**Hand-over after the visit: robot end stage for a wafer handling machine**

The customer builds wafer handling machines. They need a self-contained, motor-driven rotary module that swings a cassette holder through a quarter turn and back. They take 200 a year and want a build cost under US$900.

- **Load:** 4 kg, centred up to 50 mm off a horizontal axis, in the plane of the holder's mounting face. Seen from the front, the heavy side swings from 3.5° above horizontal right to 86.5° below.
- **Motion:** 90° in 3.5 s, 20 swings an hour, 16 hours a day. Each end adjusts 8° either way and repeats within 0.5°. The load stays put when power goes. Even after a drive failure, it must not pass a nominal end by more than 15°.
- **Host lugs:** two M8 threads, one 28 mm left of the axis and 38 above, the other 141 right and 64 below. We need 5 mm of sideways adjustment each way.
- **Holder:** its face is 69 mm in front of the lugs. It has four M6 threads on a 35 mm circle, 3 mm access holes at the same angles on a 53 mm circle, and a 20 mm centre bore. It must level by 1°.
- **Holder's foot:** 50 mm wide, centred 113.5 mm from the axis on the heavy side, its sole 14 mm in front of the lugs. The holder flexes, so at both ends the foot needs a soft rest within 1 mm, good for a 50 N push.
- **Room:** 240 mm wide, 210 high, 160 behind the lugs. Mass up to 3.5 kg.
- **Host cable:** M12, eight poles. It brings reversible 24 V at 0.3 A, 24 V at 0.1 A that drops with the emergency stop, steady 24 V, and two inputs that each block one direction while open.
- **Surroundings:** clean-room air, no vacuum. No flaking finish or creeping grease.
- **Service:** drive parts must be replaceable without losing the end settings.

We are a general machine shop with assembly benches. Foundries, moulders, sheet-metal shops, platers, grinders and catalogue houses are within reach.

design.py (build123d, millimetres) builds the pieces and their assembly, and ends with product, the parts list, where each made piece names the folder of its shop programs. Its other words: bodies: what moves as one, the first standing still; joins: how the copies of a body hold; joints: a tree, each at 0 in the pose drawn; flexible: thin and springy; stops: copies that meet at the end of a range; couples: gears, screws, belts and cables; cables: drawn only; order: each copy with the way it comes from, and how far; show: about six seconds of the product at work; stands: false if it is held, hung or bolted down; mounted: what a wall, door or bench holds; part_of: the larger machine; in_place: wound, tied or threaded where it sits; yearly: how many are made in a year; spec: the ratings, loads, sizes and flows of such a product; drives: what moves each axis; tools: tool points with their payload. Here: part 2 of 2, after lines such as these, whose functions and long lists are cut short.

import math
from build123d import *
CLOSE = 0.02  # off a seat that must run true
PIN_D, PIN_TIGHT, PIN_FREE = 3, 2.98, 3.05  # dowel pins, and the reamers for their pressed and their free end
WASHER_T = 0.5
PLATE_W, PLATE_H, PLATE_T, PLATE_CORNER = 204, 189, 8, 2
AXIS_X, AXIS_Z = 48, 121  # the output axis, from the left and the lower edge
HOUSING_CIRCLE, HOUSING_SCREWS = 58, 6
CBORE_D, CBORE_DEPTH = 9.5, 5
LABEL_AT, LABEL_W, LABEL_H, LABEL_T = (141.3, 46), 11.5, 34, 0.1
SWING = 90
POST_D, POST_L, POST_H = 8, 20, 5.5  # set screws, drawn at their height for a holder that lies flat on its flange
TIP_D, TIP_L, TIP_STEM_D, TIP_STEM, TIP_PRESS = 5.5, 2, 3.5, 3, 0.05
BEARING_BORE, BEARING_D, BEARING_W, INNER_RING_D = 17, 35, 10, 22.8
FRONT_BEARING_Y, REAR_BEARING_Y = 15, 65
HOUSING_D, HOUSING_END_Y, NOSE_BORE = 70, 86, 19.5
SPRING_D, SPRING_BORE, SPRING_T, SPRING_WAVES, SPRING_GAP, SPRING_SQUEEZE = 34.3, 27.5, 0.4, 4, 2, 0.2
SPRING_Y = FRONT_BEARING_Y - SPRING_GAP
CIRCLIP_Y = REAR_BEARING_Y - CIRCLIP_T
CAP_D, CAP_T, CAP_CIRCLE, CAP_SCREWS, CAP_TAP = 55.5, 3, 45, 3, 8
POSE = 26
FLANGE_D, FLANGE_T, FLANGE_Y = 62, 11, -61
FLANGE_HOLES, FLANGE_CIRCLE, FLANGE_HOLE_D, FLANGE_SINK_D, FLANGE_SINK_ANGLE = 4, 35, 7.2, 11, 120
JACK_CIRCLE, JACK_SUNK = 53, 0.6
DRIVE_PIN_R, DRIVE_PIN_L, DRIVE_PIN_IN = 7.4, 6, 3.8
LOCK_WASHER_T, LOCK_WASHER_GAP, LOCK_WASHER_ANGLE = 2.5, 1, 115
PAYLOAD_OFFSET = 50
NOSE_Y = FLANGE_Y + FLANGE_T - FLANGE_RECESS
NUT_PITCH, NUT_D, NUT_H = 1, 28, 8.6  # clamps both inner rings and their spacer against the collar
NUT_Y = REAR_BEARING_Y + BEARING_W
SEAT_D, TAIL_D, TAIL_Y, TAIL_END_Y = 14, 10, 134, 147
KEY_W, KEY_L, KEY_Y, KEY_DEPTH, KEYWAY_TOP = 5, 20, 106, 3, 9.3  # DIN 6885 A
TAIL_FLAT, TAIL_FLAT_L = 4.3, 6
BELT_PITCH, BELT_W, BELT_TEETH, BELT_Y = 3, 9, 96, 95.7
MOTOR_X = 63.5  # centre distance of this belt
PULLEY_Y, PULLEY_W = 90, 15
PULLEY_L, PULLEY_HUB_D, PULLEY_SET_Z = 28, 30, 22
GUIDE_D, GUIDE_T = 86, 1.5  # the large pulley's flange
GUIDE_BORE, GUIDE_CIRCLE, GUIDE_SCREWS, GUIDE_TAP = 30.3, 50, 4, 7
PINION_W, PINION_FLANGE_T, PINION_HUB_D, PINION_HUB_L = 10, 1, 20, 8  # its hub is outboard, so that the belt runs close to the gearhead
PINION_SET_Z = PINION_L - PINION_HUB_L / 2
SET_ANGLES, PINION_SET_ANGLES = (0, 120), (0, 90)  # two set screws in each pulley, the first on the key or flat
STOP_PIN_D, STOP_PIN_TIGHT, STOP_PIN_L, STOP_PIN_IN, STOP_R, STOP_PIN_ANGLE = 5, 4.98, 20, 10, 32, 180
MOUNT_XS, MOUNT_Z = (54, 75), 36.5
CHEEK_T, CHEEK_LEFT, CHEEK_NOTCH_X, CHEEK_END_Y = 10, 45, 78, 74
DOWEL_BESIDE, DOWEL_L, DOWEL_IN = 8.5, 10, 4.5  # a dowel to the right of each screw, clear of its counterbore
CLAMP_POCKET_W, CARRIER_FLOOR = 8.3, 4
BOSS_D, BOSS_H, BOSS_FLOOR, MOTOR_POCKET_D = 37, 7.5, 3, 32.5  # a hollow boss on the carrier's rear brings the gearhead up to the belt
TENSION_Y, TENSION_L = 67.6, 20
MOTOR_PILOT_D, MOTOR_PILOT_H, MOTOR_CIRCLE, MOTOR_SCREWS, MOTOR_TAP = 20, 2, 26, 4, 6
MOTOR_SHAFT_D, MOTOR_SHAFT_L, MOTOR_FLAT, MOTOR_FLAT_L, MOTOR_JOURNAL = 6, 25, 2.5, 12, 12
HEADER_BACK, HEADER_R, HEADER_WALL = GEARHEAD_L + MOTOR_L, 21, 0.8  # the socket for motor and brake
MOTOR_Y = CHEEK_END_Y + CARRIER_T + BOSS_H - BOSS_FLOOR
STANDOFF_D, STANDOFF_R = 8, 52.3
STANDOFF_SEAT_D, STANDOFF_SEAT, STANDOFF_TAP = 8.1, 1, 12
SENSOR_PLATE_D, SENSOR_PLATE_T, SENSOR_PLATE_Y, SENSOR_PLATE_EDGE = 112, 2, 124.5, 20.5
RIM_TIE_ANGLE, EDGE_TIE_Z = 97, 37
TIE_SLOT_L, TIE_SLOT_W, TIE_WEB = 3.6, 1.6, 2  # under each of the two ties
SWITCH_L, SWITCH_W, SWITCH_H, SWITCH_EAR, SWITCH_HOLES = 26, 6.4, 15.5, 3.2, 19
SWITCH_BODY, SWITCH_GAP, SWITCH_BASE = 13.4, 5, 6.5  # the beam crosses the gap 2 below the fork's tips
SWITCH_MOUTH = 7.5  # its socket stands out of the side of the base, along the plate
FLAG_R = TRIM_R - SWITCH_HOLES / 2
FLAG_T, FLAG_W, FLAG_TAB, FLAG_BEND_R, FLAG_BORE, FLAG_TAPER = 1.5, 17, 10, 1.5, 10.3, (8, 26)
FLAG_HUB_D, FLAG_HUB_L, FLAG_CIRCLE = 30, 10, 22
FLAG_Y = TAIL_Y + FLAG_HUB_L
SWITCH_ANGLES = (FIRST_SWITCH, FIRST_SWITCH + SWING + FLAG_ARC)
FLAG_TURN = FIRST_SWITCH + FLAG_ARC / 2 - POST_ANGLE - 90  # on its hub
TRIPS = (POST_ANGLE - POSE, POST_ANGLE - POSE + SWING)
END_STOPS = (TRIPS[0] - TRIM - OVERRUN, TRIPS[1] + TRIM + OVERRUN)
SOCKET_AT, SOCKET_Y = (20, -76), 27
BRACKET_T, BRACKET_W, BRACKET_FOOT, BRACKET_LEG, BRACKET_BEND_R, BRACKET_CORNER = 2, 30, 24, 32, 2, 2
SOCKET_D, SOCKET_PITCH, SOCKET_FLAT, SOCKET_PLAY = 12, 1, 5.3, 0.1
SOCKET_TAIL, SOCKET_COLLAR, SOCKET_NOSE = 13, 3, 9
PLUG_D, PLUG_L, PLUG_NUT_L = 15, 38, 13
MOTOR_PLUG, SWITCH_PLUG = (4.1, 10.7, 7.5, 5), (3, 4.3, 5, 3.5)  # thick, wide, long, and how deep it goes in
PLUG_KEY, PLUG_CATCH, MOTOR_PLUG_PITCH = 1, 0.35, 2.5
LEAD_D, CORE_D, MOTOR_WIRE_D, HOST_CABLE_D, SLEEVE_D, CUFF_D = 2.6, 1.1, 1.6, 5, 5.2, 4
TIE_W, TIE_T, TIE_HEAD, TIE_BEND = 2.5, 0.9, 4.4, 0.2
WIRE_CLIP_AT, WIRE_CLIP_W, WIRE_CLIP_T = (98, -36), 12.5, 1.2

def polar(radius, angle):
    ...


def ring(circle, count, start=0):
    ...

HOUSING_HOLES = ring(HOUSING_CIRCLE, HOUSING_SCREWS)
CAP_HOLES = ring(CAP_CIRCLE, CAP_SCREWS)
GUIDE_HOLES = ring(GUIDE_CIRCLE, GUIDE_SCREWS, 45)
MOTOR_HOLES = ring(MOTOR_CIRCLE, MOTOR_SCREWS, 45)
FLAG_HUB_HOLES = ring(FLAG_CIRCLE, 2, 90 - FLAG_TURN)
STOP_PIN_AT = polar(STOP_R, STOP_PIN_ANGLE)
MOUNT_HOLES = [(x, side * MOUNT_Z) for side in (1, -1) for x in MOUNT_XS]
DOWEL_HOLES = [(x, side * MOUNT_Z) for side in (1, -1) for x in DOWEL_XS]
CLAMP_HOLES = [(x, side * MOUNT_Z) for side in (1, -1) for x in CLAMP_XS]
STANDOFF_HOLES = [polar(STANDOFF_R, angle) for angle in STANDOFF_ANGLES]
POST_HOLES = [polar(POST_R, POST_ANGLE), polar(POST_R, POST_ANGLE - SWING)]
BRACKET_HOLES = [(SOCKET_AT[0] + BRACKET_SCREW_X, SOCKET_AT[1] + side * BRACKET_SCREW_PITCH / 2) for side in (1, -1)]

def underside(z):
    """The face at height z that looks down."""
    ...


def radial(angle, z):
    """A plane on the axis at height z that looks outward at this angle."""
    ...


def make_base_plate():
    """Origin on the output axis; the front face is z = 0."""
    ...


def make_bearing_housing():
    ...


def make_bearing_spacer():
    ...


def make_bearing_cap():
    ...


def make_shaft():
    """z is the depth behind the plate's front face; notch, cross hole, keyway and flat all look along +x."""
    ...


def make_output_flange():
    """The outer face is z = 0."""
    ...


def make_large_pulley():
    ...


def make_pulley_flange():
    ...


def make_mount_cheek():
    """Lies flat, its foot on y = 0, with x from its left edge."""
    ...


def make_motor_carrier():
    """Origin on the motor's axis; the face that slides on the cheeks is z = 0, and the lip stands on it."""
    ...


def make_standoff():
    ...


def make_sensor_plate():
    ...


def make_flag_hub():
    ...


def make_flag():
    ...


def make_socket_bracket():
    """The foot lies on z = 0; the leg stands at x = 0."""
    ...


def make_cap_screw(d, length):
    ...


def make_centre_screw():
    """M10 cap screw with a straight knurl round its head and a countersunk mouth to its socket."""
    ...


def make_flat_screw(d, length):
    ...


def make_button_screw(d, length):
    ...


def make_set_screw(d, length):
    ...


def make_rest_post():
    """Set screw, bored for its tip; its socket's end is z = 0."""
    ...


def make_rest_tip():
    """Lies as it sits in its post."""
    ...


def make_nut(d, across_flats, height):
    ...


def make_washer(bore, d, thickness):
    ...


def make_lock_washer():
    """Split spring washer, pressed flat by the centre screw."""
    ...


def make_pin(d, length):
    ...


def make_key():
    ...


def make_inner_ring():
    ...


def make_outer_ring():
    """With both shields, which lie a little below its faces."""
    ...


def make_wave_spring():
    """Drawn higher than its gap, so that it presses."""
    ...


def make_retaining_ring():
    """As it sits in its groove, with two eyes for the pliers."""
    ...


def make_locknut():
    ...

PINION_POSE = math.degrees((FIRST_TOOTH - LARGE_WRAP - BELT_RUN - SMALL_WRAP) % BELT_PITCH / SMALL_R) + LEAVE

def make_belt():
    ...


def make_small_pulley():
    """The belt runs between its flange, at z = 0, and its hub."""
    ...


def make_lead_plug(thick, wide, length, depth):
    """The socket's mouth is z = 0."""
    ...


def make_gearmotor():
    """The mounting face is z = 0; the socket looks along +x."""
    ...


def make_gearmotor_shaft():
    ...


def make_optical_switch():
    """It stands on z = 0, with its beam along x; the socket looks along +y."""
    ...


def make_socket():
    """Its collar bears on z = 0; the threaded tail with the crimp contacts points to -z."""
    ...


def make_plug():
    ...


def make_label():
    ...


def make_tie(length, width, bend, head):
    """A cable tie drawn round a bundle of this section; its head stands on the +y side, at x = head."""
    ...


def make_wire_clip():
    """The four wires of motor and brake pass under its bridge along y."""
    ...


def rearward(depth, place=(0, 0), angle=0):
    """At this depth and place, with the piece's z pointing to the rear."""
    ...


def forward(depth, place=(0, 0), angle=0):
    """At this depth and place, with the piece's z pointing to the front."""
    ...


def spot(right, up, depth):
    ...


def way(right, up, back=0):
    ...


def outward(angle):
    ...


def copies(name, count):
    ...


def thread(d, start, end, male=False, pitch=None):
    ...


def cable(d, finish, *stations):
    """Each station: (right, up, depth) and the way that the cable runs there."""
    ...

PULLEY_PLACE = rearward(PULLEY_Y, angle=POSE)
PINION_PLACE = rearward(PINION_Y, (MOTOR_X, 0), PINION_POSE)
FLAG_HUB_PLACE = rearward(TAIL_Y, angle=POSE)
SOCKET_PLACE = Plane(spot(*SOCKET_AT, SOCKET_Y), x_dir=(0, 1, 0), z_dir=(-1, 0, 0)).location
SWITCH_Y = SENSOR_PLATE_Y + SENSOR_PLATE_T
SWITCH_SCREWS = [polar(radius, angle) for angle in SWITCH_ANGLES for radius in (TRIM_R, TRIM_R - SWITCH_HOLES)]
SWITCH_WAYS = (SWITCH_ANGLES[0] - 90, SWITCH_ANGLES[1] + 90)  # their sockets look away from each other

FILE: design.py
SWITCH_PLACES = [rearward(SWITCH_Y, polar(FLAG_R, angle), facing + 90) for angle, facing in zip(SWITCH_ANGLES, SWITCH_WAYS)]

# The first switch's lead is folded over the rim at its splice; both leads then follow the lower standoff.
RIM_TIE_L, EDGE_TIE_L, EDGE_TIE_W = TIE_WEB + 2 * LEAD_D + 0.2, TIE_WEB + 2.2, SENSOR_PLATE_T + LEAD_D + 0.2
RIM_Y, RIM_WAY = SENSOR_PLATE_Y + SENSOR_PLATE_T / 2, (*polar(1, RIM_TIE_ANGLE + 90), 0)
RIM_TIE = (*polar((SENSOR_PLATE_D - TIE_WEB) / 2 + LEAD_D, RIM_TIE_ANGLE), RIM_Y)
RIM_LEADS = [(*polar(SENSOR_PLATE_D / 2 + layer * LEAD_D, RIM_TIE_ANGLE), RIM_Y) for layer in (0.5, 1.5)]
EDGE_TIE = (SENSOR_PLATE_EDGE, EDGE_TIE_Z, RIM_Y + LEAD_D / 2)
BUNDLE = (STANDOFF_HOLES[1][0] + 5.2, STANDOFF_HOLES[1][1])
BUNDLE_H, BUNDLE_TIE_YS = 2.9, (104, 70)

if __name__ == "__main__":
    cheek, standoff, post, tip = make_mount_cheek(), make_standoff(), make_rest_post(), make_rest_tip()
    inner_ring, outer_ring, switch, dowel = make_inner_ring(), make_outer_ring(), make_optical_switch(), make_pin(PIN_D, DOWEL_L)
    m5x12, m4x12, m4x20, m3x10 = (make_cap_screw(*size) for size in ((5, 12), (4, 12), (4, TENSION_L), (3, 10)))
    flat_m5, flat_m3, button_m3 = make_flat_screw(5, 20), make_flat_screw(3, 10), make_button_screw(3, 6)
    jack, set_m4x6, set_m4x8 = (make_set_screw(*size) for size in ((5, 16), (4, 6), (4, 8)))
    button_m3x8 = make_button_screw(3, 8)
    washer_m4, washer_m3, nut_m3 = make_washer(4.3, 8, WASHER_T), make_washer(3.2, 7, WASHER_T), make_nut(3, 5.5, 2.4)
    bundle_tie, switch_plug = make_tie(STANDOFF_D + BUNDLE_H, STANDOFF_D, STANDOFF_D / 2 - TIE_BEND, 0), make_lead_plug(*SWITCH_PLUG)
    assembly = Compound(children=[
        forward(0) * make_base_plate(),  # Base plate-1
        forward(0, LABEL_AT) * make_label(),  # Label-1
        *[rearward(POST_L + TIP_L - POST_H, at) * post for at in POST_HOLES],  # Rest post
        *[rearward(POST_L + TIP_L - POST_H, at) * tip for at in POST_HOLES],  # Rest tip
        rearward(0) * make_bearing_housing(),  # Bearing housing-1
        *[forward(0, at) * flat_m5 for at in HOUSING_HOLES],  # Housing screw
        *[rearward(depth) * outer_ring for depth in (FRONT_BEARING_Y, REAR_BEARING_Y)],  # Bearing outer ring
        *[rearward(depth) * inner_ring for depth in (FRONT_BEARING_Y, REAR_BEARING_Y)],  # Bearing inner ring
        rearward(FRONT_BEARING_Y + BEARING_W) * make_bearing_spacer(),  # Bearing spacer-1
        rearward(REAR_BEARING_Y + BEARING_W) * make_bearing_cap(),  # Bearing cap-1
        *[rearward(HOUSING_END_Y, at) * flat_m3 for at in CAP_HOLES],  # Cap screw
        rearward(0, angle=POSE) * make_shaft(),  # Shaft-1
        rearward(SPRING_Y - SPRING_SQUEEZE / 2) * make_wave_spring(),  # Wave spring-1
        rearward(CIRCLIP_Y) * make_retaining_ring(),  # Circlip-1
        rearward(NUT_Y) * make_locknut(),  # Locknut-1
        rearward(FLANGE_Y, angle=POSE) * make_output_flange(),  # Output flange-1
        rearward(NOSE_Y - DRIVE_PIN_IN, polar(DRIVE_PIN_R, POSE)) * make_pin(PIN_D, DRIVE_PIN_L),  # Drive pin-1
        *[forward(FLANGE_Y + JACK_SUNK, at) * jack for at in ring(JACK_CIRCLE, FLANGE_HOLES, POSE)],  # Levelling screw
        forward(FLANGE_Y, angle=LOCK_WASHER_ANGLE) * make_lock_washer(),  # Lock washer-1
        forward(FLANGE_Y - LOCK_WASHER_T, angle=POSE) * make_centre_screw(),  # Centre screw-1
        rearward(0, angle=POSE) * radial(0, KEY_Y).offset(SEAT_D / 2 - KEY_DEPTH).location * make_key(),  # Key-1
        PULLEY_PLACE * make_large_pulley(),  # Large pulley-1
        PULLEY_PLACE * Pos(*STOP_PIN_AT, STOP_PIN_IN - STOP_PIN_L) * make_pin(STOP_PIN_D, STOP_PIN_L),  # Stop pin-1
        PULLEY_PLACE * radial(SET_ANGLES[0], PULLEY_SET_Z).offset(SEAT_D / 2 - KEY_DEPTH + KEY_W + 6).location * set_m4x6,  # Key set screw-1
        PULLEY_PLACE * radial(SET_ANGLES[1], PULLEY_SET_Z).offset((SEAT_D - CLOSE) / 2 + 8).location * set_m4x8,  # Hub set screw-1
        rearward(PULLEY_Y + PULLEY_W, angle=POSE) * make_pulley_flange(),  # Pulley flange-1
        *[PULLEY_PLACE * Pos(*at, PULLEY_W + GUIDE_T) * button_m3 for at in GUIDE_HOLES],  # Pulley flange screw
        forward(BELT_Y + BELT_W) * make_belt(),  # Timing belt-1
        *[rearward(PLATE_T - DOWEL_IN, at) * dowel for at in DOWEL_HOLES],  # Dowel
        *[Location(spot(CHEEK_LEFT, side * MOUNT_Z, PLATE_T)) * cheek for side in (1, -1)],  # Mount cheek
        *[forward(CBORE_DEPTH, at) * m5x12 for at in MOUNT_HOLES],  # Mount screw
        forward(CHEEK_END_Y, (MOTOR_X, 0)) * make_motor_carrier(),  # Motor carrier-1
        *[rearward(CHEEK_END_Y + CARRIER_FLOOR, at) * washer_m4 for at in CLAMP_HOLES],  # Clamp washer
        *[rearward(CHEEK_END_Y + CARRIER_FLOOR + WASHER_T, at) * m4x12 for at in CLAMP_HOLES],  # Clamp screw
        *[Location(spot(CHEEK_NOTCH_X + TENSION_L, side * MOUNT_Z, TENSION_Y), (0, 90, 0)) * m4x20 for side in (1, -1)],  # Tension screw
        rearward(MOTOR_Y, (MOTOR_X, 0)) * make_gearmotor(),  # Gearmotor-1
        rearward(MOTOR_Y, (MOTOR_X, 0)) * radial(0, -HEADER_BACK).offset(HEADER_R).location * make_lead_plug(*MOTOR_PLUG),  # Motor plug-1
        rearward(MOTOR_Y, (MOTOR_X, 0), PINION_POSE) * make_gearmotor_shaft(),  # Gearmotor shaft-1
        *[rearward(MOTOR_Y + BOSS_FLOOR, (MOTOR_X + x, z)) * button_m3x8 for x, z in MOTOR_HOLES],  # Motor screw
        PINION_PLACE * make_small_pulley(),  # Small pulley-1
        PINION_PLACE * radial(PINION_SET_ANGLES[0], PINION_SET_Z).offset(MOTOR_FLAT + 6).location * set_m4x6,  # Pulley set screw-1
        PINION_PLACE * radial(PINION_SET_ANGLES[1], PINION_SET_Z).offset((MOTOR_SHAFT_D - CLOSE) / 2 + 6).location * set_m4x6,  # Pulley set screw-2
        *[rearward(PLATE_T - STANDOFF_SEAT, at) * standoff for at in STANDOFF_HOLES],  # Standoff
        *[forward(CBORE_DEPTH, at) * m5x12 for at in STANDOFF_HOLES],  # Standoff screw
        forward(SWITCH_Y) * make_sensor_plate(),  # Sensor plate-1
        *[rearward(SWITCH_Y, at) * button_m3x8 for at in STANDOFF_HOLES],  # Sensor plate screw
        *[place * switch for place in SWITCH_PLACES],  # Optical switch
        *[place * radial(90, SWITCH_BASE / 2).offset(SWITCH_MOUTH).location * switch_plug for place in SWITCH_PLACES],  # Switch plug
        *[rearward(SWITCH_Y + SWITCH_EAR, at) * m3x10 for at in SWITCH_SCREWS],  # Switch screw
        *[forward(SENSOR_PLATE_Y, at) * washer_m3 for at in SWITCH_SCREWS],  # Switch washer
        *[forward(SENSOR_PLATE_Y - WASHER_T, at) * nut_m3 for at in SWITCH_SCREWS],  # Switch nut
        FLAG_HUB_PLACE * make_flag_hub(),  # Flag hub-1
        FLAG_HUB_PLACE * radial(0, FLAG_HUB_L / 2).offset(TAIL_FLAT + 8).location * set_m4x8,  # Hub set screw-2
        forward(FLAG_Y + FLAG_T, angle=POSE + FLAG_TURN) * make_flag(),  # Flag-1
        *[FLAG_HUB_PLACE * Pos(*at, FLAG_HUB_L + FLAG_T) * button_m3x8 for at in FLAG_HUB_HOLES],  # Flag screw
        rearward(PLATE_T, SOCKET_AT) * make_socket_bracket(),  # Socket bracket-1
        *[rearward(PLATE_T + BRACKET_T, at) * button_m3 for at in BRACKET_HOLES],  # Bracket screw
        SOCKET_PLACE * make_socket(),  # Socket-1
        SOCKET_PLACE * underside(-BRACKET_T).location * make_nut(SOCKET_D, 18, 6),  # Socket nut-1
        SOCKET_PLACE * Pos(0, 0, SOCKET_COLLAR) * make_plug(),  # Plug-1
        Plane(spot(*RIM_TIE), outward(RIM_TIE_ANGLE), -Vector(way(*RIM_WAY))).location * make_tie(RIM_TIE_L, LEAD_D, TIE_BEND, 1),  # Rim tie-1
        Location(spot(*EDGE_TIE)) * make_tie(EDGE_TIE_L, EDGE_TIE_W, TIE_BEND, 0),  # Edge tie-1
        rearward(PLATE_T, WIRE_CLIP_AT) * make_wire_clip(),  # Wire clip-1
        *[forward(depth, (STANDOFF_HOLES[1][0] + BUNDLE_H / 2, BUNDLE[1]), 180) * bundle_tie for depth in BUNDLE_TIE_YS],  # Standoff tie
    ])

ALUMINIUM, SHEET, STAINLESS = "aluminium 6061-T6", "aluminium 5052-H32", "stainless steel 303"
BLACK, BRIGHT, PALE, SHRINK = "#262626 anodised", "stainless steel", "#d9d2c4 plastic", "#3a3a3c rubber"
GEARMOTOR = "DC gear motor 32 mm, 24 V 5 W, 369:1, 24 rpm, 0.7 N m, 220 N radial at 10 mm, with power-off brake 10 mN m"
BEARING = "BEARING 6003-2Z, shielded, low-outgassing grease"
TIE = {"bought": "cable tie 100 x 2.5", "material": "PA6", "finish": "#3558b8 plastic", "grams": 0.2}
FRONT, REAR = [0, -1, 0], [0, 1, 0]
SWITCH_REACH = SWITCH_MOUTH + SWITCH_PLUG[2] - SWITCH_PLUG[3]
SWITCH_OUTLETS = [(Vector(polar(FLAG_R, angle)) + Vector(*polar(SWITCH_REACH, facing), SWITCH_Y + SWITCH_BASE / 2), polar(1, facing))
                  for angle, facing in zip(SWITCH_ANGLES, SWITCH_WAYS)]
CONTACT_X = SOCKET_AT[0] + SOCKET_TAIL
OUTLET_X, OUTLET_Y = MOTOR_X + HEADER_R + MOTOR_PLUG[2] - MOTOR_PLUG[3], MOTOR_Y - HEADER_BACK
INNER_SLEEVE = [((-40.6, 35.1, 119), (16, 18, 1)), ((-24.8, 52.9, 120), (16, 18, 1))]
OUTER_SLEEVE = [((-35.5, 53.3, 120), (-12, -22, -1)), ((-47.9, 31.4, 119), (-12, -22, -1))]
SIDE_SLEEVE = [((27.9, 22.8, 127), (0.3, -1, 0)), ((33.3, 4.8, 127), (0.3, -1, 0))]
RIM_CUFF, SIDE_CUFF = ((-18.5, 57, 121.2), (1, 0.35, 0.25)), ((25.6, 28, 127.2), (0.55, -1, 0))


def fastener(name):
    return {"bought": name, "finish": BRIGHT}


product = {
    "name": "Robot end stage, rotary module",
    "yearly": 200,
    "part_of": "wafer handling machine",
    "stands": False,
    "mounted": ["Base plate-1"],
    "pieces": {
        "Base plate": {"folder": "base_plate", "material": ALUMINIUM, "finish": BLACK},
        "Bearing housing": {"folder": "bearing_housing", "material": ALUMINIUM, "finish": BLACK},
        "Bearing spacer": {"folder": "bearing_spacer", "material": ALUMINIUM, "finish": "aluminium"},
        "Bearing cap": {"folder": "bearing_cap", "material": ALUMINIUM, "finish": BLACK},
        "Shaft": {"folder": "shaft", "material": STAINLESS, "finish": BRIGHT},
        "Output flange": {"folder": "output_flange", "material": STAINLESS, "finish": BRIGHT},
        "Large pulley": {"folder": "large_pulley", "material": ALUMINIUM, "finish": BLACK},
        "Pulley flange": {"folder": "pulley_flange", "material": SHEET, "finish": BLACK},
        "Mount cheek": {"folder": "mount_cheek", "material": ALUMINIUM, "finish": BLACK},
        "Motor carrier": {"folder": "motor_carrier", "material": ALUMINIUM, "finish": BLACK},
        "Standoff": {"folder": "standoff", "material": ALUMINIUM, "finish": BLACK},
        "Sensor plate": {"folder": "sensor_plate", "material": SHEET, "finish": BLACK},
        "Flag hub": {"folder": "flag_hub", "material": ALUMINIUM, "finish": BLACK},
        "Flag": {"folder": "flag", "material": SHEET, "finish": BLACK},
        "Rest tip": {"bought": "acetal tip 5.5 x 2, comes in the rest post", "material": "acetal (POM)", "finish": "#4aa6c4 plastic", "grams": 0.1},
        "Socket bracket": {"folder": "socket_bracket", "material": SHEET, "finish": BLACK},
        "Gearmotor": {"bought": GEARMOTOR, "finish": "zinc steel", "grams": 270,
                      "threads": [thread(3, (*at, 0), (*at, -MOTOR_TAP)) for at in MOTOR_HOLES]},
        "Gearmotor shaft": {"bought": GEARMOTOR, "finish": "steel", "grams": 10},
        "Small pulley": {"bought": "timing pulley HTD 18-3M-09, flanged, bore 6 H7, tapped twice M4", "material": ALUMINIUM, "finish": "aluminium", "grams": 11,
                         "threads": [thread(4, (*polar(PINION_HUB_D / 2, angle), PINION_SET_Z), (*polar(MOTOR_SHAFT_D / 2, angle), PINION_SET_Z))
                                     for angle in PINION_SET_ANGLES]},
        "Timing belt": {"bought": "timing belt HTD 288-3M-9, glass cord", "material": "rubber CR", "finish": "black rubber", "grams": 7},
        "Bearing outer ring": {"bought": BEARING, "material": "bearing steel 100Cr6", "finish": "steel", "grams": 28},
        "Bearing inner ring": {"bought": BEARING, "material": "bearing steel 100Cr6", "finish": "steel", "grams": 11},
        "Wave spring": {"bought": "wave spring for a 35 bore, 0.4 thick, free height 3.2, 98 N at 2", "material": "stainless spring steel 301",
                        "finish": BRIGHT, "flexible": True, "grams": 1},
        "Circlip": {"bought": "internal circlip DIN 472 35x1.5", "material": "spring steel", "finish": "blackened steel", "flexible": True, "grams": 3.5},
        "Locknut": {"bought": "nylon-insert lock nut for bearings, GUK M17x1", "material": "steel C45", "finish": "zinc steel", "grams": 20,
                    "threads": [thread(BEARING_BORE, (0, 0, 0), (0, 0, NUT_H), pitch=NUT_PITCH)]},
        "Key": {"bought": "parallel key DIN 6885 A 5x5x20", "material": "steel C45", "finish": "steel", "grams": 4},
        "Optical switch": {"bought": "slotted optical switch, L pattern, gap 5 x 9, 5 to 24 V 20 mA, NPN light-on, 3-pole socket in the base",
                           "material": "PC", "finish": "black plastic", "grams": 3},
        "Socket": {"bought": "panel connector M12 A-coded, 8 poles, 30 V 2 A, crimp contacts", "material": "PA6", "finish": "black plastic", "grams": 8,
                   "threads": [thread(SOCKET_D, (0, 0, 0), (0, 0, -SOCKET_TAIL), True, SOCKET_PITCH),
                               thread(SOCKET_D, (0, 0, SOCKET_COLLAR), (0, 0, SOCKET_COLLAR + SOCKET_NOSE), True, SOCKET_PITCH)]},
        "Plug": {"bought": "moulded cable plug M12 A-coded, 8 poles, 30 V 2 A", "material": "PA6", "finish": "grey plastic", "grams": 14,
                 "threads": [thread(SOCKET_D, (0, 0, 0), (0, 0, SOCKET_NOSE), pitch=SOCKET_PITCH)]},
        "Motor plug": {"bought": "keyed crimp plug, 4 poles, 2.5 pitch, 3 A", "material": "PA6", "finish": "white plastic", "grams": 0.3},
        "Switch plug": {"bought": "keyed crimp plug, 3 poles, 1.25 pitch, 1 A", "material": "PA6", "finish": "white plastic", "grams": 0.1},
        "Label": {"bought": "self-adhesive foil label 34 x 11.5", "material": "PET", "finish": "#d2d2d6 plastic", "grams": 0.1},
        "Wire clip": {"bought": "self-adhesive wire clip 12.5 x 12.5", "material": "PA6", "finish": "black plastic", "grams": 0.3},
        "Rim tie": TIE,
        "Edge tie": TIE,
        "Standoff tie": TIE,
        "Lock washer": {"bought": "split lock washer DIN 7980 M10", "material": "stainless steel 304", "finish": BRIGHT, "grams": 2},
        "Clamp washer": {"bought": "small washer ISO 7092 M4", "material": "stainless steel 304", "finish": BRIGHT, "grams": 0.2},
        "Centre screw": fastener("ISO4762 M10x25"),
        "Drive pin": fastener("ISO2338 3x6"),
        "Stop pin": fastener("ISO2338 5x20"),
        "Dowel": fastener("ISO2338 3x10"),
        "Housing screw": fastener("ISO10642 M5x20"),
        "Mount screw": fastener("ISO4762 M5x12"),
        "Standoff screw": fastener("ISO4762 M5x12"),
        "Clamp screw": fastener("ISO4762 M4x12"),
        "Bracket screw": fastener("ISO7380 M3x6"),
        "Sensor plate screw": fastener("ISO7380 M3x8"),
        # The screws below turn, shake or keep a setting: they are bought with a nylon locking patch (DIN 267-28), which isn't drawn
        "Levelling screw": fastener("ISO4026 M5x16"),
        "Cap screw": fastener("ISO10642 M3x10"),
        "Tension screw": fastener("ISO4762 M4x20"),
        "Motor screw": fastener("ISO7380 M3x8"),
        "Key set screw": fastener("ISO4026 M4x6"),
        "Hub set screw": fastener("ISO4026 M4x8"),
        "Pulley set screw": fastener("ISO4026 M4x6"),
        "Pulley flange screw": fastener("ISO7380 M3x6"),
        "Flag screw": fastener("ISO7380 M3x8"),
        "Rest post": fastener("ISO4026 M8x20"),  # comes with its tip pressed in
        "Switch screw": fastener("ISO4762 M3x10"),
        "Switch washer": fastener("ISO7089 M3"),
        "Switch nut": fastener("ISO4032 M3"),
        "Socket nut": fastener("ISO4035 M12x1"),
    },
    "bodies": {
        "frame": ["Base plate-1"],
        "output": ["Shaft-1", *copies("Bearing inner ring", 2), "Bearing spacer-1", "Locknut-1", "Output flange-1", "Drive pin-1",
                   *copies("Levelling screw", FLANGE_HOLES), "Lock washer-1", "Centre screw-1", "Key-1", "Large pulley-1", "Key set screw-1",
                   *copies("Hub set screw", 2), "Pulley flange-1", *copies("Pulley flange screw", GUIDE_SCREWS), "Flag hub-1", "Flag-1",
                   *copies("Flag screw", 2), "Stop pin-1"],
        "motor shaft": ["Gearmotor shaft-1", "Small pulley-1", *copies("Pulley set screw", 2)],
    },
    "joins": [
        ["Bearing inner ring-1", "Shaft-1", "press"],
        ["Drive pin-1", "Output flange-1", "press"],
        ["Stop pin-1", "Large pulley-1", "press"],
        ["Circlip-1", "Bearing housing-1", "snap"],
        *[[dowel, "Base plate-1", "press"] for dowel in copies("Dowel", 4)],
        *[[tip, post, "press"] for tip, post in zip(copies("Rest tip", 2), copies("Rest post", 2))],
        *[[tie, "Standoff-2", "tie"] for tie in copies("Standoff tie", 2)],
        *[[tie, "Sensor plate-1", "tie"] for tie in ("Rim tie-1", "Edge tie-1")],
        ["Motor plug-1", "Gearmotor-1", "snap"],
        *[[plug, switch, "snap"] for plug, switch in zip(copies("Switch plug", 2), copies("Optical switch", 2))],
        *[[stuck, "Base plate-1", "glue"] for stuck in ("Label-1", "Wire clip-1")],
    ],
    "joints": [
        # A quarter turn from trip to trip; each switch trims its end by TRIM, and the end stops stand just beyond.
        {"name": "swing", "type": "hinge", "on": "frame", "moves": "output", "at": spot(0, 0, FRONT_BEARING_Y + BEARING_W / 2), "axis": FRONT,
         "range": list(END_STOPS)},
        {"name": "motor", "type": "hinge", "on": "frame", "moves": "motor shaft", "at": spot(MOTOR_X, 0, MOTOR_Y), "axis": FRONT},
    ],
    "stops": [{"joint": "swing", "at": angle, "between": ["Stop pin-1", "Bearing housing-1"]} for angle in END_STOPS],
    "couples": [{"follows": "motor", "drive": "swing", "between": ["Small pulley-1", "Large pulley-1"], "belt": "Timing belt-1"}],
    # 0.7 N m (1.0 at the host's current limit) and 24 rpm, through 80:18 at 95%. At that limit the belt puts 135 N on the
    # gearhead's shaft, 11 from its face. Unpowered, the brake holds the rotor with 10 mN m against the payload's 1.2.
    "drives": [{"joint": "swing", "by": ["Gearmotor-1", "Gearmotor shaft-1"], "rated": 2.9, "peak": 4.2, "speed": 32, "brake": True}],
    "tools": [{"on": "Output flange-1", "at": spot(*polar(PAYLOAD_OFFSET, POSE - SWING), FLANGE_Y), "payload_kg": 4}],
    # The controller is the host's. Everything comes through the grey cable (8 x 0.25 mm2) and the socket (2 A a pole):
    #   poles 1, 2: motor rail, +-24 V from the host's reversing bridge, 0.22 A rated, limited to 0.3 A; red and black wire, 0.25 mm2,
    #               to the gearmotor. The bridge shorts the motor to stop it.
    #   poles 3, 4: brake rail, 24 V 0.08 A from the host's brake output, on while the motor runs; two blue wires, 0.25 mm2, to the brake.
    #               The host's stop button cuts both these rails, and the brake closes.
    #   poles 5, 6: sensor rail, 24 V and 0 V from the host, 40 mA; the red and the black cores of both switches' leads, crimped in pairs.
    #   pole 7:     the first switch's output (white core) to the host's input that blocks clockwise travel.
    #   pole 8:     the second switch's output to the host's input that blocks anticlockwise travel.
    # A switch conducts while it is lit, so a dead switch or a broken lead blocks travel as the flag does.
    # The host fuses the rails and times each move out, and its enclosure guards the belt.
    # The stage works between its two ends only: there is no encoder, and no fan.
    "cables": [
        cable(HOST_CABLE_D, "#77757c plastic",
              ((SOCKET_AT[0] - SOCKET_COLLAR - PLUG_L, SOCKET_AT[1], SOCKET_Y), (-1, 0, 0)), ((-58, -97, 46), (-1, -0.9, 0.9)),
              ((-96, HOST_CABLE_D / 2 - AXIS_Z, 62), (-1, 0, -0.2)), ((-113, HOST_CABLE_D / 2 - AXIS_Z, 59), (-1, 0, 0.05)),
              ((-140, HOST_CABLE_D / 2 - AXIS_Z, 67), (-1, 0, 0.35))),
        # Motor and brake wires
        *[cable(MOTOR_WIRE_D, colour,
                ((OUTLET_X, MOTOR_PLUG_PITCH * lane, OUTLET_Y), (1, 0, 0)), ((WIRE_CLIP_AT[0] + 2 * lane, -12, 18), (0, -1, -0.3)),
                ((WIRE_CLIP_AT[0] + MOTOR_WIRE_D * lane, WIRE_CLIP_AT[1], PLATE_T + WIRE_CLIP_T + MOTOR_WIRE_D / 2), (0, -1, 0)),
                ((80 + 1.2 * lane, -68 - 1.8 * lane, 18), (-1, -0.7, 0.3)), ((CONTACT_X, SOCKET_AT[1] - 1.8 * lane, SOCKET_Y - 2.5), (-1, 0, 0)))
          for lane, colour in ((1.5, "red plastic"), (0.5, "black plastic"), (-0.5, "blue plastic"), (-1.5, "blue plastic"))],
        # First switch: its lead over the rim to the splice, the three cores at the fold, and on to the socket
        cable(LEAD_D, PALE,
              SWITCH_OUTLETS[0], ((19, 38.5, 137), (0.1, 0.55, 0.85)), ((9, 48, 143.5), (-0.95, 0.35, -0.35)), ((1.5, 58, 131), (-0.75, 0.95, -1.2)),
              (RIM_LEADS[1], RIM_WAY), ((-25, 57.6, 121.5), (-1, -0.15, -0.25)), (OUTER_SLEEVE[0][0], (-1, -1, 0))),
        cable(SLEEVE_D, SHRINK, *OUTER_SLEEVE),
        cable(CORE_D, "white plastic", ((-48.4, 31.7, 117.8), (0.4, -1, 0)), ((-43.6, 29.4, 117.8), (1, 0.3, 0)), ((-40.2, 34.8, 117.8), (-0.1, 1, 0))),
        cable(CORE_D, "#b8304a plastic", ((-47.9, 31.4, 119.2), (-0.1, -1, 0)), ((-42.8, 26.5, 119.2), (1, 0.2, 0)), ((-39.6, 34.2, 119.2), (-0.1, 1, 0))),
        cable(CORE_D, "black plastic", ((-48.4, 31.6, 120.6), (0, -1, 0)), ((-43.6, 27.6, 120.6), (1, 0.2, 0)), ((-39.8, 34.4, 120.6), (0, 1, 0))),
        cable(SLEEVE_D, SHRINK, *INNER_SLEEVE),
        cable(CUFF_D, PALE, INNER_SLEEVE[1], RIM_CUFF),
        cable(LEAD_D, PALE,
              RIM_CUFF, (RIM_LEADS[0], [-v for v in RIM_WAY]), ((4, 55.5, 128.6), (1, -0.6, 0.35)), ((12, 48, 130.2), (1, -1.1, 0)),
              ((SENSOR_PLATE_EDGE, EDGE_TIE_Z, SWITCH_Y + LEAD_D / 2), (0.4, -1, 0)), SIDE_CUFF),
        cable(CUFF_D, PALE, SIDE_CUFF, SIDE_SLEEVE[0]),
        cable(SLEEVE_D, SHRINK, *SIDE_SLEEVE),
        cable(LEAD_D, PALE,
              SIDE_SLEEVE[1], ((32, -30, 126), (-0.3, -1, -0.1)),
              *[((BUNDLE[0], BUNDLE[1] + LEAD_D / 2, depth), (0, 0, -1)) for depth in BUNDLE_TIE_YS],
              ((46, -68, 41), (0.2, -0.5, -1)), ((CONTACT_X, SOCKET_AT[1] + 2, SOCKET_Y + 1.5), (-1, 0, 0))),

        # Second switch
        cable(LEAD_D, PALE,
              SWITCH_OUTLETS[1], ((-22, -44, 136), (0.5, -1, 0.1)), ((5, -59, 129), (1, -0.1, -0.5)),
              *[((BUNDLE[0], BUNDLE[1] - LEAD_D / 2, depth), (0, 0, -1)) for depth in BUNDLE_TIE_YS],
              ((46, -72, 41), (0.2, -0.5, -1)), ((CONTACT_X, SOCKET_AT[1] - 2, SOCKET_Y + 1.5), (-1, 0, 0))),
    ],
    "order": [
        {"put": ["Base plate-1"]},
        {"put": copies("Dowel", 4), "from": REAR, "travel": 10},
        {"put": ["Bearing housing-1"], "from": REAR, "travel": 20},
        {"put": copies("Housing screw", HOUSING_SCREWS), "from": FRONT, "travel": 25},
        {"put": ["Wave spring-1"], "from": REAR, "travel": 85},
        {"group": "spindle", "steps": [
            {"put": ["Shaft-1"]},
            {"put": ["Bearing inner ring-1", "Bearing outer ring-1"], "from": REAR, "travel": 140}]},
        {"put": ["@spindle"], "from": REAR, "travel": 150},
        {"put": ["Bearing spacer-1"], "from": REAR, "travel": 130},
        {"put": ["Circlip-1"], "from": REAR, "travel": 85},
        {"put": ["Bearing inner ring-2", "Bearing outer ring-2"], "from": REAR, "travel": 85},
        {"put": ["Locknut-1"], "from": REAR, "travel": 75},
        {"put": ["Bearing cap-1"], "from": REAR, "travel": 75},
        {"put": copies("Cap screw", CAP_SCREWS), "from": REAR, "travel": 20},
        {"put": ["Key-1"], "from": outward(POSE), "travel": 15},
        {"group": "pulley", "steps": [
            {"put": ["Large pulley-1"]},
            {"put": ["Stop pin-1"], "from": FRONT, "travel": 15}]},
        {"put": ["@pulley"], "from": REAR, "travel": 70},
        {"put": ["Key set screw-1"], "from": outward(POSE - SET_ANGLES[0]), "travel": 15},
        {"put": ["Hub set screw-1"], "from": outward(POSE - SET_ANGLES[1]), "travel": 15},
        {"put": copies("Mount cheek", 2), "from": REAR, "travel": 20},
        {"put": copies("Mount screw", 4), "from": FRONT, "travel": 25},
        {"group": "connector", "steps": [
            {"put": ["Socket bracket-1"]},
            {"put": ["Socket-1"], "from": [-1, 0, 0], "travel": 20},
            {"put": ["Socket nut-1"], "from": [1, 0, 0], "travel": 30}]},
        {"put": ["@connector"], "from": REAR, "travel": 20},
        {"put": copies("Bracket screw", 2), "from": REAR, "travel": 40},
        {"group": "drive", "steps": [
            {"put": ["Motor carrier-1"]},
            {"put": ["Gearmotor-1", "Gearmotor shaft-1"], "from": FRONT, "travel": 50},
            {"put": copies("Motor screw", MOTOR_SCREWS), "from": REAR, "travel": 35}]},
        {"put": ["@drive"], "from": REAR, "travel": 110},
        {"put": copies("Clamp washer", 4), "from": REAR, "travel": 20},
        {"put": copies("Clamp screw", 4), "from": REAR, "travel": 30},  # left slack until the tension screws have drawn the belt tight
        {"group": "belt", "steps": [
            {"put": ["Timing belt-1"]},
            {"put": ["Small pulley-1"], "path": [[-MOTOR_X, 0, 0], [0, 20, 0]]}]},
        {"put": ["@belt"], "from": REAR, "travel": 60},
        *[{"put": [screw], "from": outward(PINION_POSE - angle), "travel": 15} for screw, angle in zip(copies("Pulley set screw", 2), PINION_SET_ANGLES)],
        {"put": ["Pulley flange-1"], "from": REAR, "travel": 45},
        {"put": copies("Pulley flange screw", GUIDE_SCREWS), "from": REAR, "travel": 20},
        {"put": copies("Tension screw", 2), "from": [1, 0, 0], "travel": 25},
        {"put": copies("Standoff", 3), "from": REAR, "travel": 20},
        {"put": copies("Standoff screw", 3), "from": FRONT, "travel": 25},
        {"group": "sensors", "steps": [
            {"put": ["Sensor plate-1"]},
            {"put": copies("Optical switch", 2), "from": REAR, "travel": 15},
            {"put": copies("Switch screw", 4), "from": REAR, "travel": 25},
            {"put": copies("Switch washer", 4), "from": FRONT, "travel": 10},
            {"put": copies("Switch nut", 4), "from": FRONT, "travel": 10}]},
        {"put": ["@sensors"], "from": REAR, "travel": 30},
        {"put": copies("Sensor plate screw", 3), "from": REAR, "travel": 20},
        {"put": ["Flag hub-1"], "from": REAR, "travel": 20},
        {"put": ["Hub set screw-2"], "from": outward(POSE), "travel": 15},
        {"put": ["Flag-1"], "from": REAR, "travel": 20},
        {"put": copies("Flag screw", 2), "from": REAR, "travel": 15},
        {"put": ["Wire clip-1"], "from": REAR, "travel": 15},
        {"put": ["Motor plug-1"], "from": [1, 0, 0], "travel": 15},
        *[{"put": [plug], "from": outward(facing), "travel": 10} for plug, facing in zip(copies("Switch plug", 2), SWITCH_WAYS)],
        {"put": [*copies("Standoff tie", 2), "Rim tie-1", "Edge tie-1"], "in_place": "tied"},
        # The rests are set once the holder is level
        *[step for k, rest in enumerate(("right", "lower"), 1) for step in (
            {"group": rest, "steps": [
                {"put": [f"Rest post-{k}"]},
                {"put": [f"Rest tip-{k}"], "from": FRONT, "travel": 10}]},
            {"put": [f"@{rest}"], "from": REAR, "travel": 25})],
        {"group": "flange", "steps": [
            {"put": ["Output flange-1"]},
            {"put": ["Drive pin-1"], "from": REAR, "travel": 15},
            {"put": copies("Levelling screw", FLANGE_HOLES), "from": FRONT, "travel": 20}]},
        {"put": ["@flange"], "from": FRONT, "travel": 20},
        {"put": ["Lock washer-1"], "from": FRONT, "travel": 10},
        {"put": ["Centre screw-1"], "from": FRONT, "travel": 30},
        {"put": ["Label-1"], "from": FRONT, "travel": 10},
        {"put": ["Plug-1"], "from": [-1, 0, 0], "travel": 20},
    ],
    "show": [
        {"move": {"swing": TRIPS[0]}, "seconds": 0.8, "steady": True},
        {"move": {"swing": TRIPS[1]}, "seconds": 3, "steady": True},
        {"move": {"swing": TRIPS[0]}, "seconds": 3, "steady": True},
    ],
    "spec": {"grams": 2900, "volts": 24, "watts": 9, "size": [PLATE_W, None, PLATE_H],
             "mates": [["Output flange-1", f"PCD {FLANGE_CIRCLE}"]],
             "loads": [{"on": "Output flange-1", "newtons": 40, "way": [0, 0, -1], "at": spot(0, 0, FLANGE_Y)},
                       {"joint": "swing", "newton_metres": 2.9}]},
}
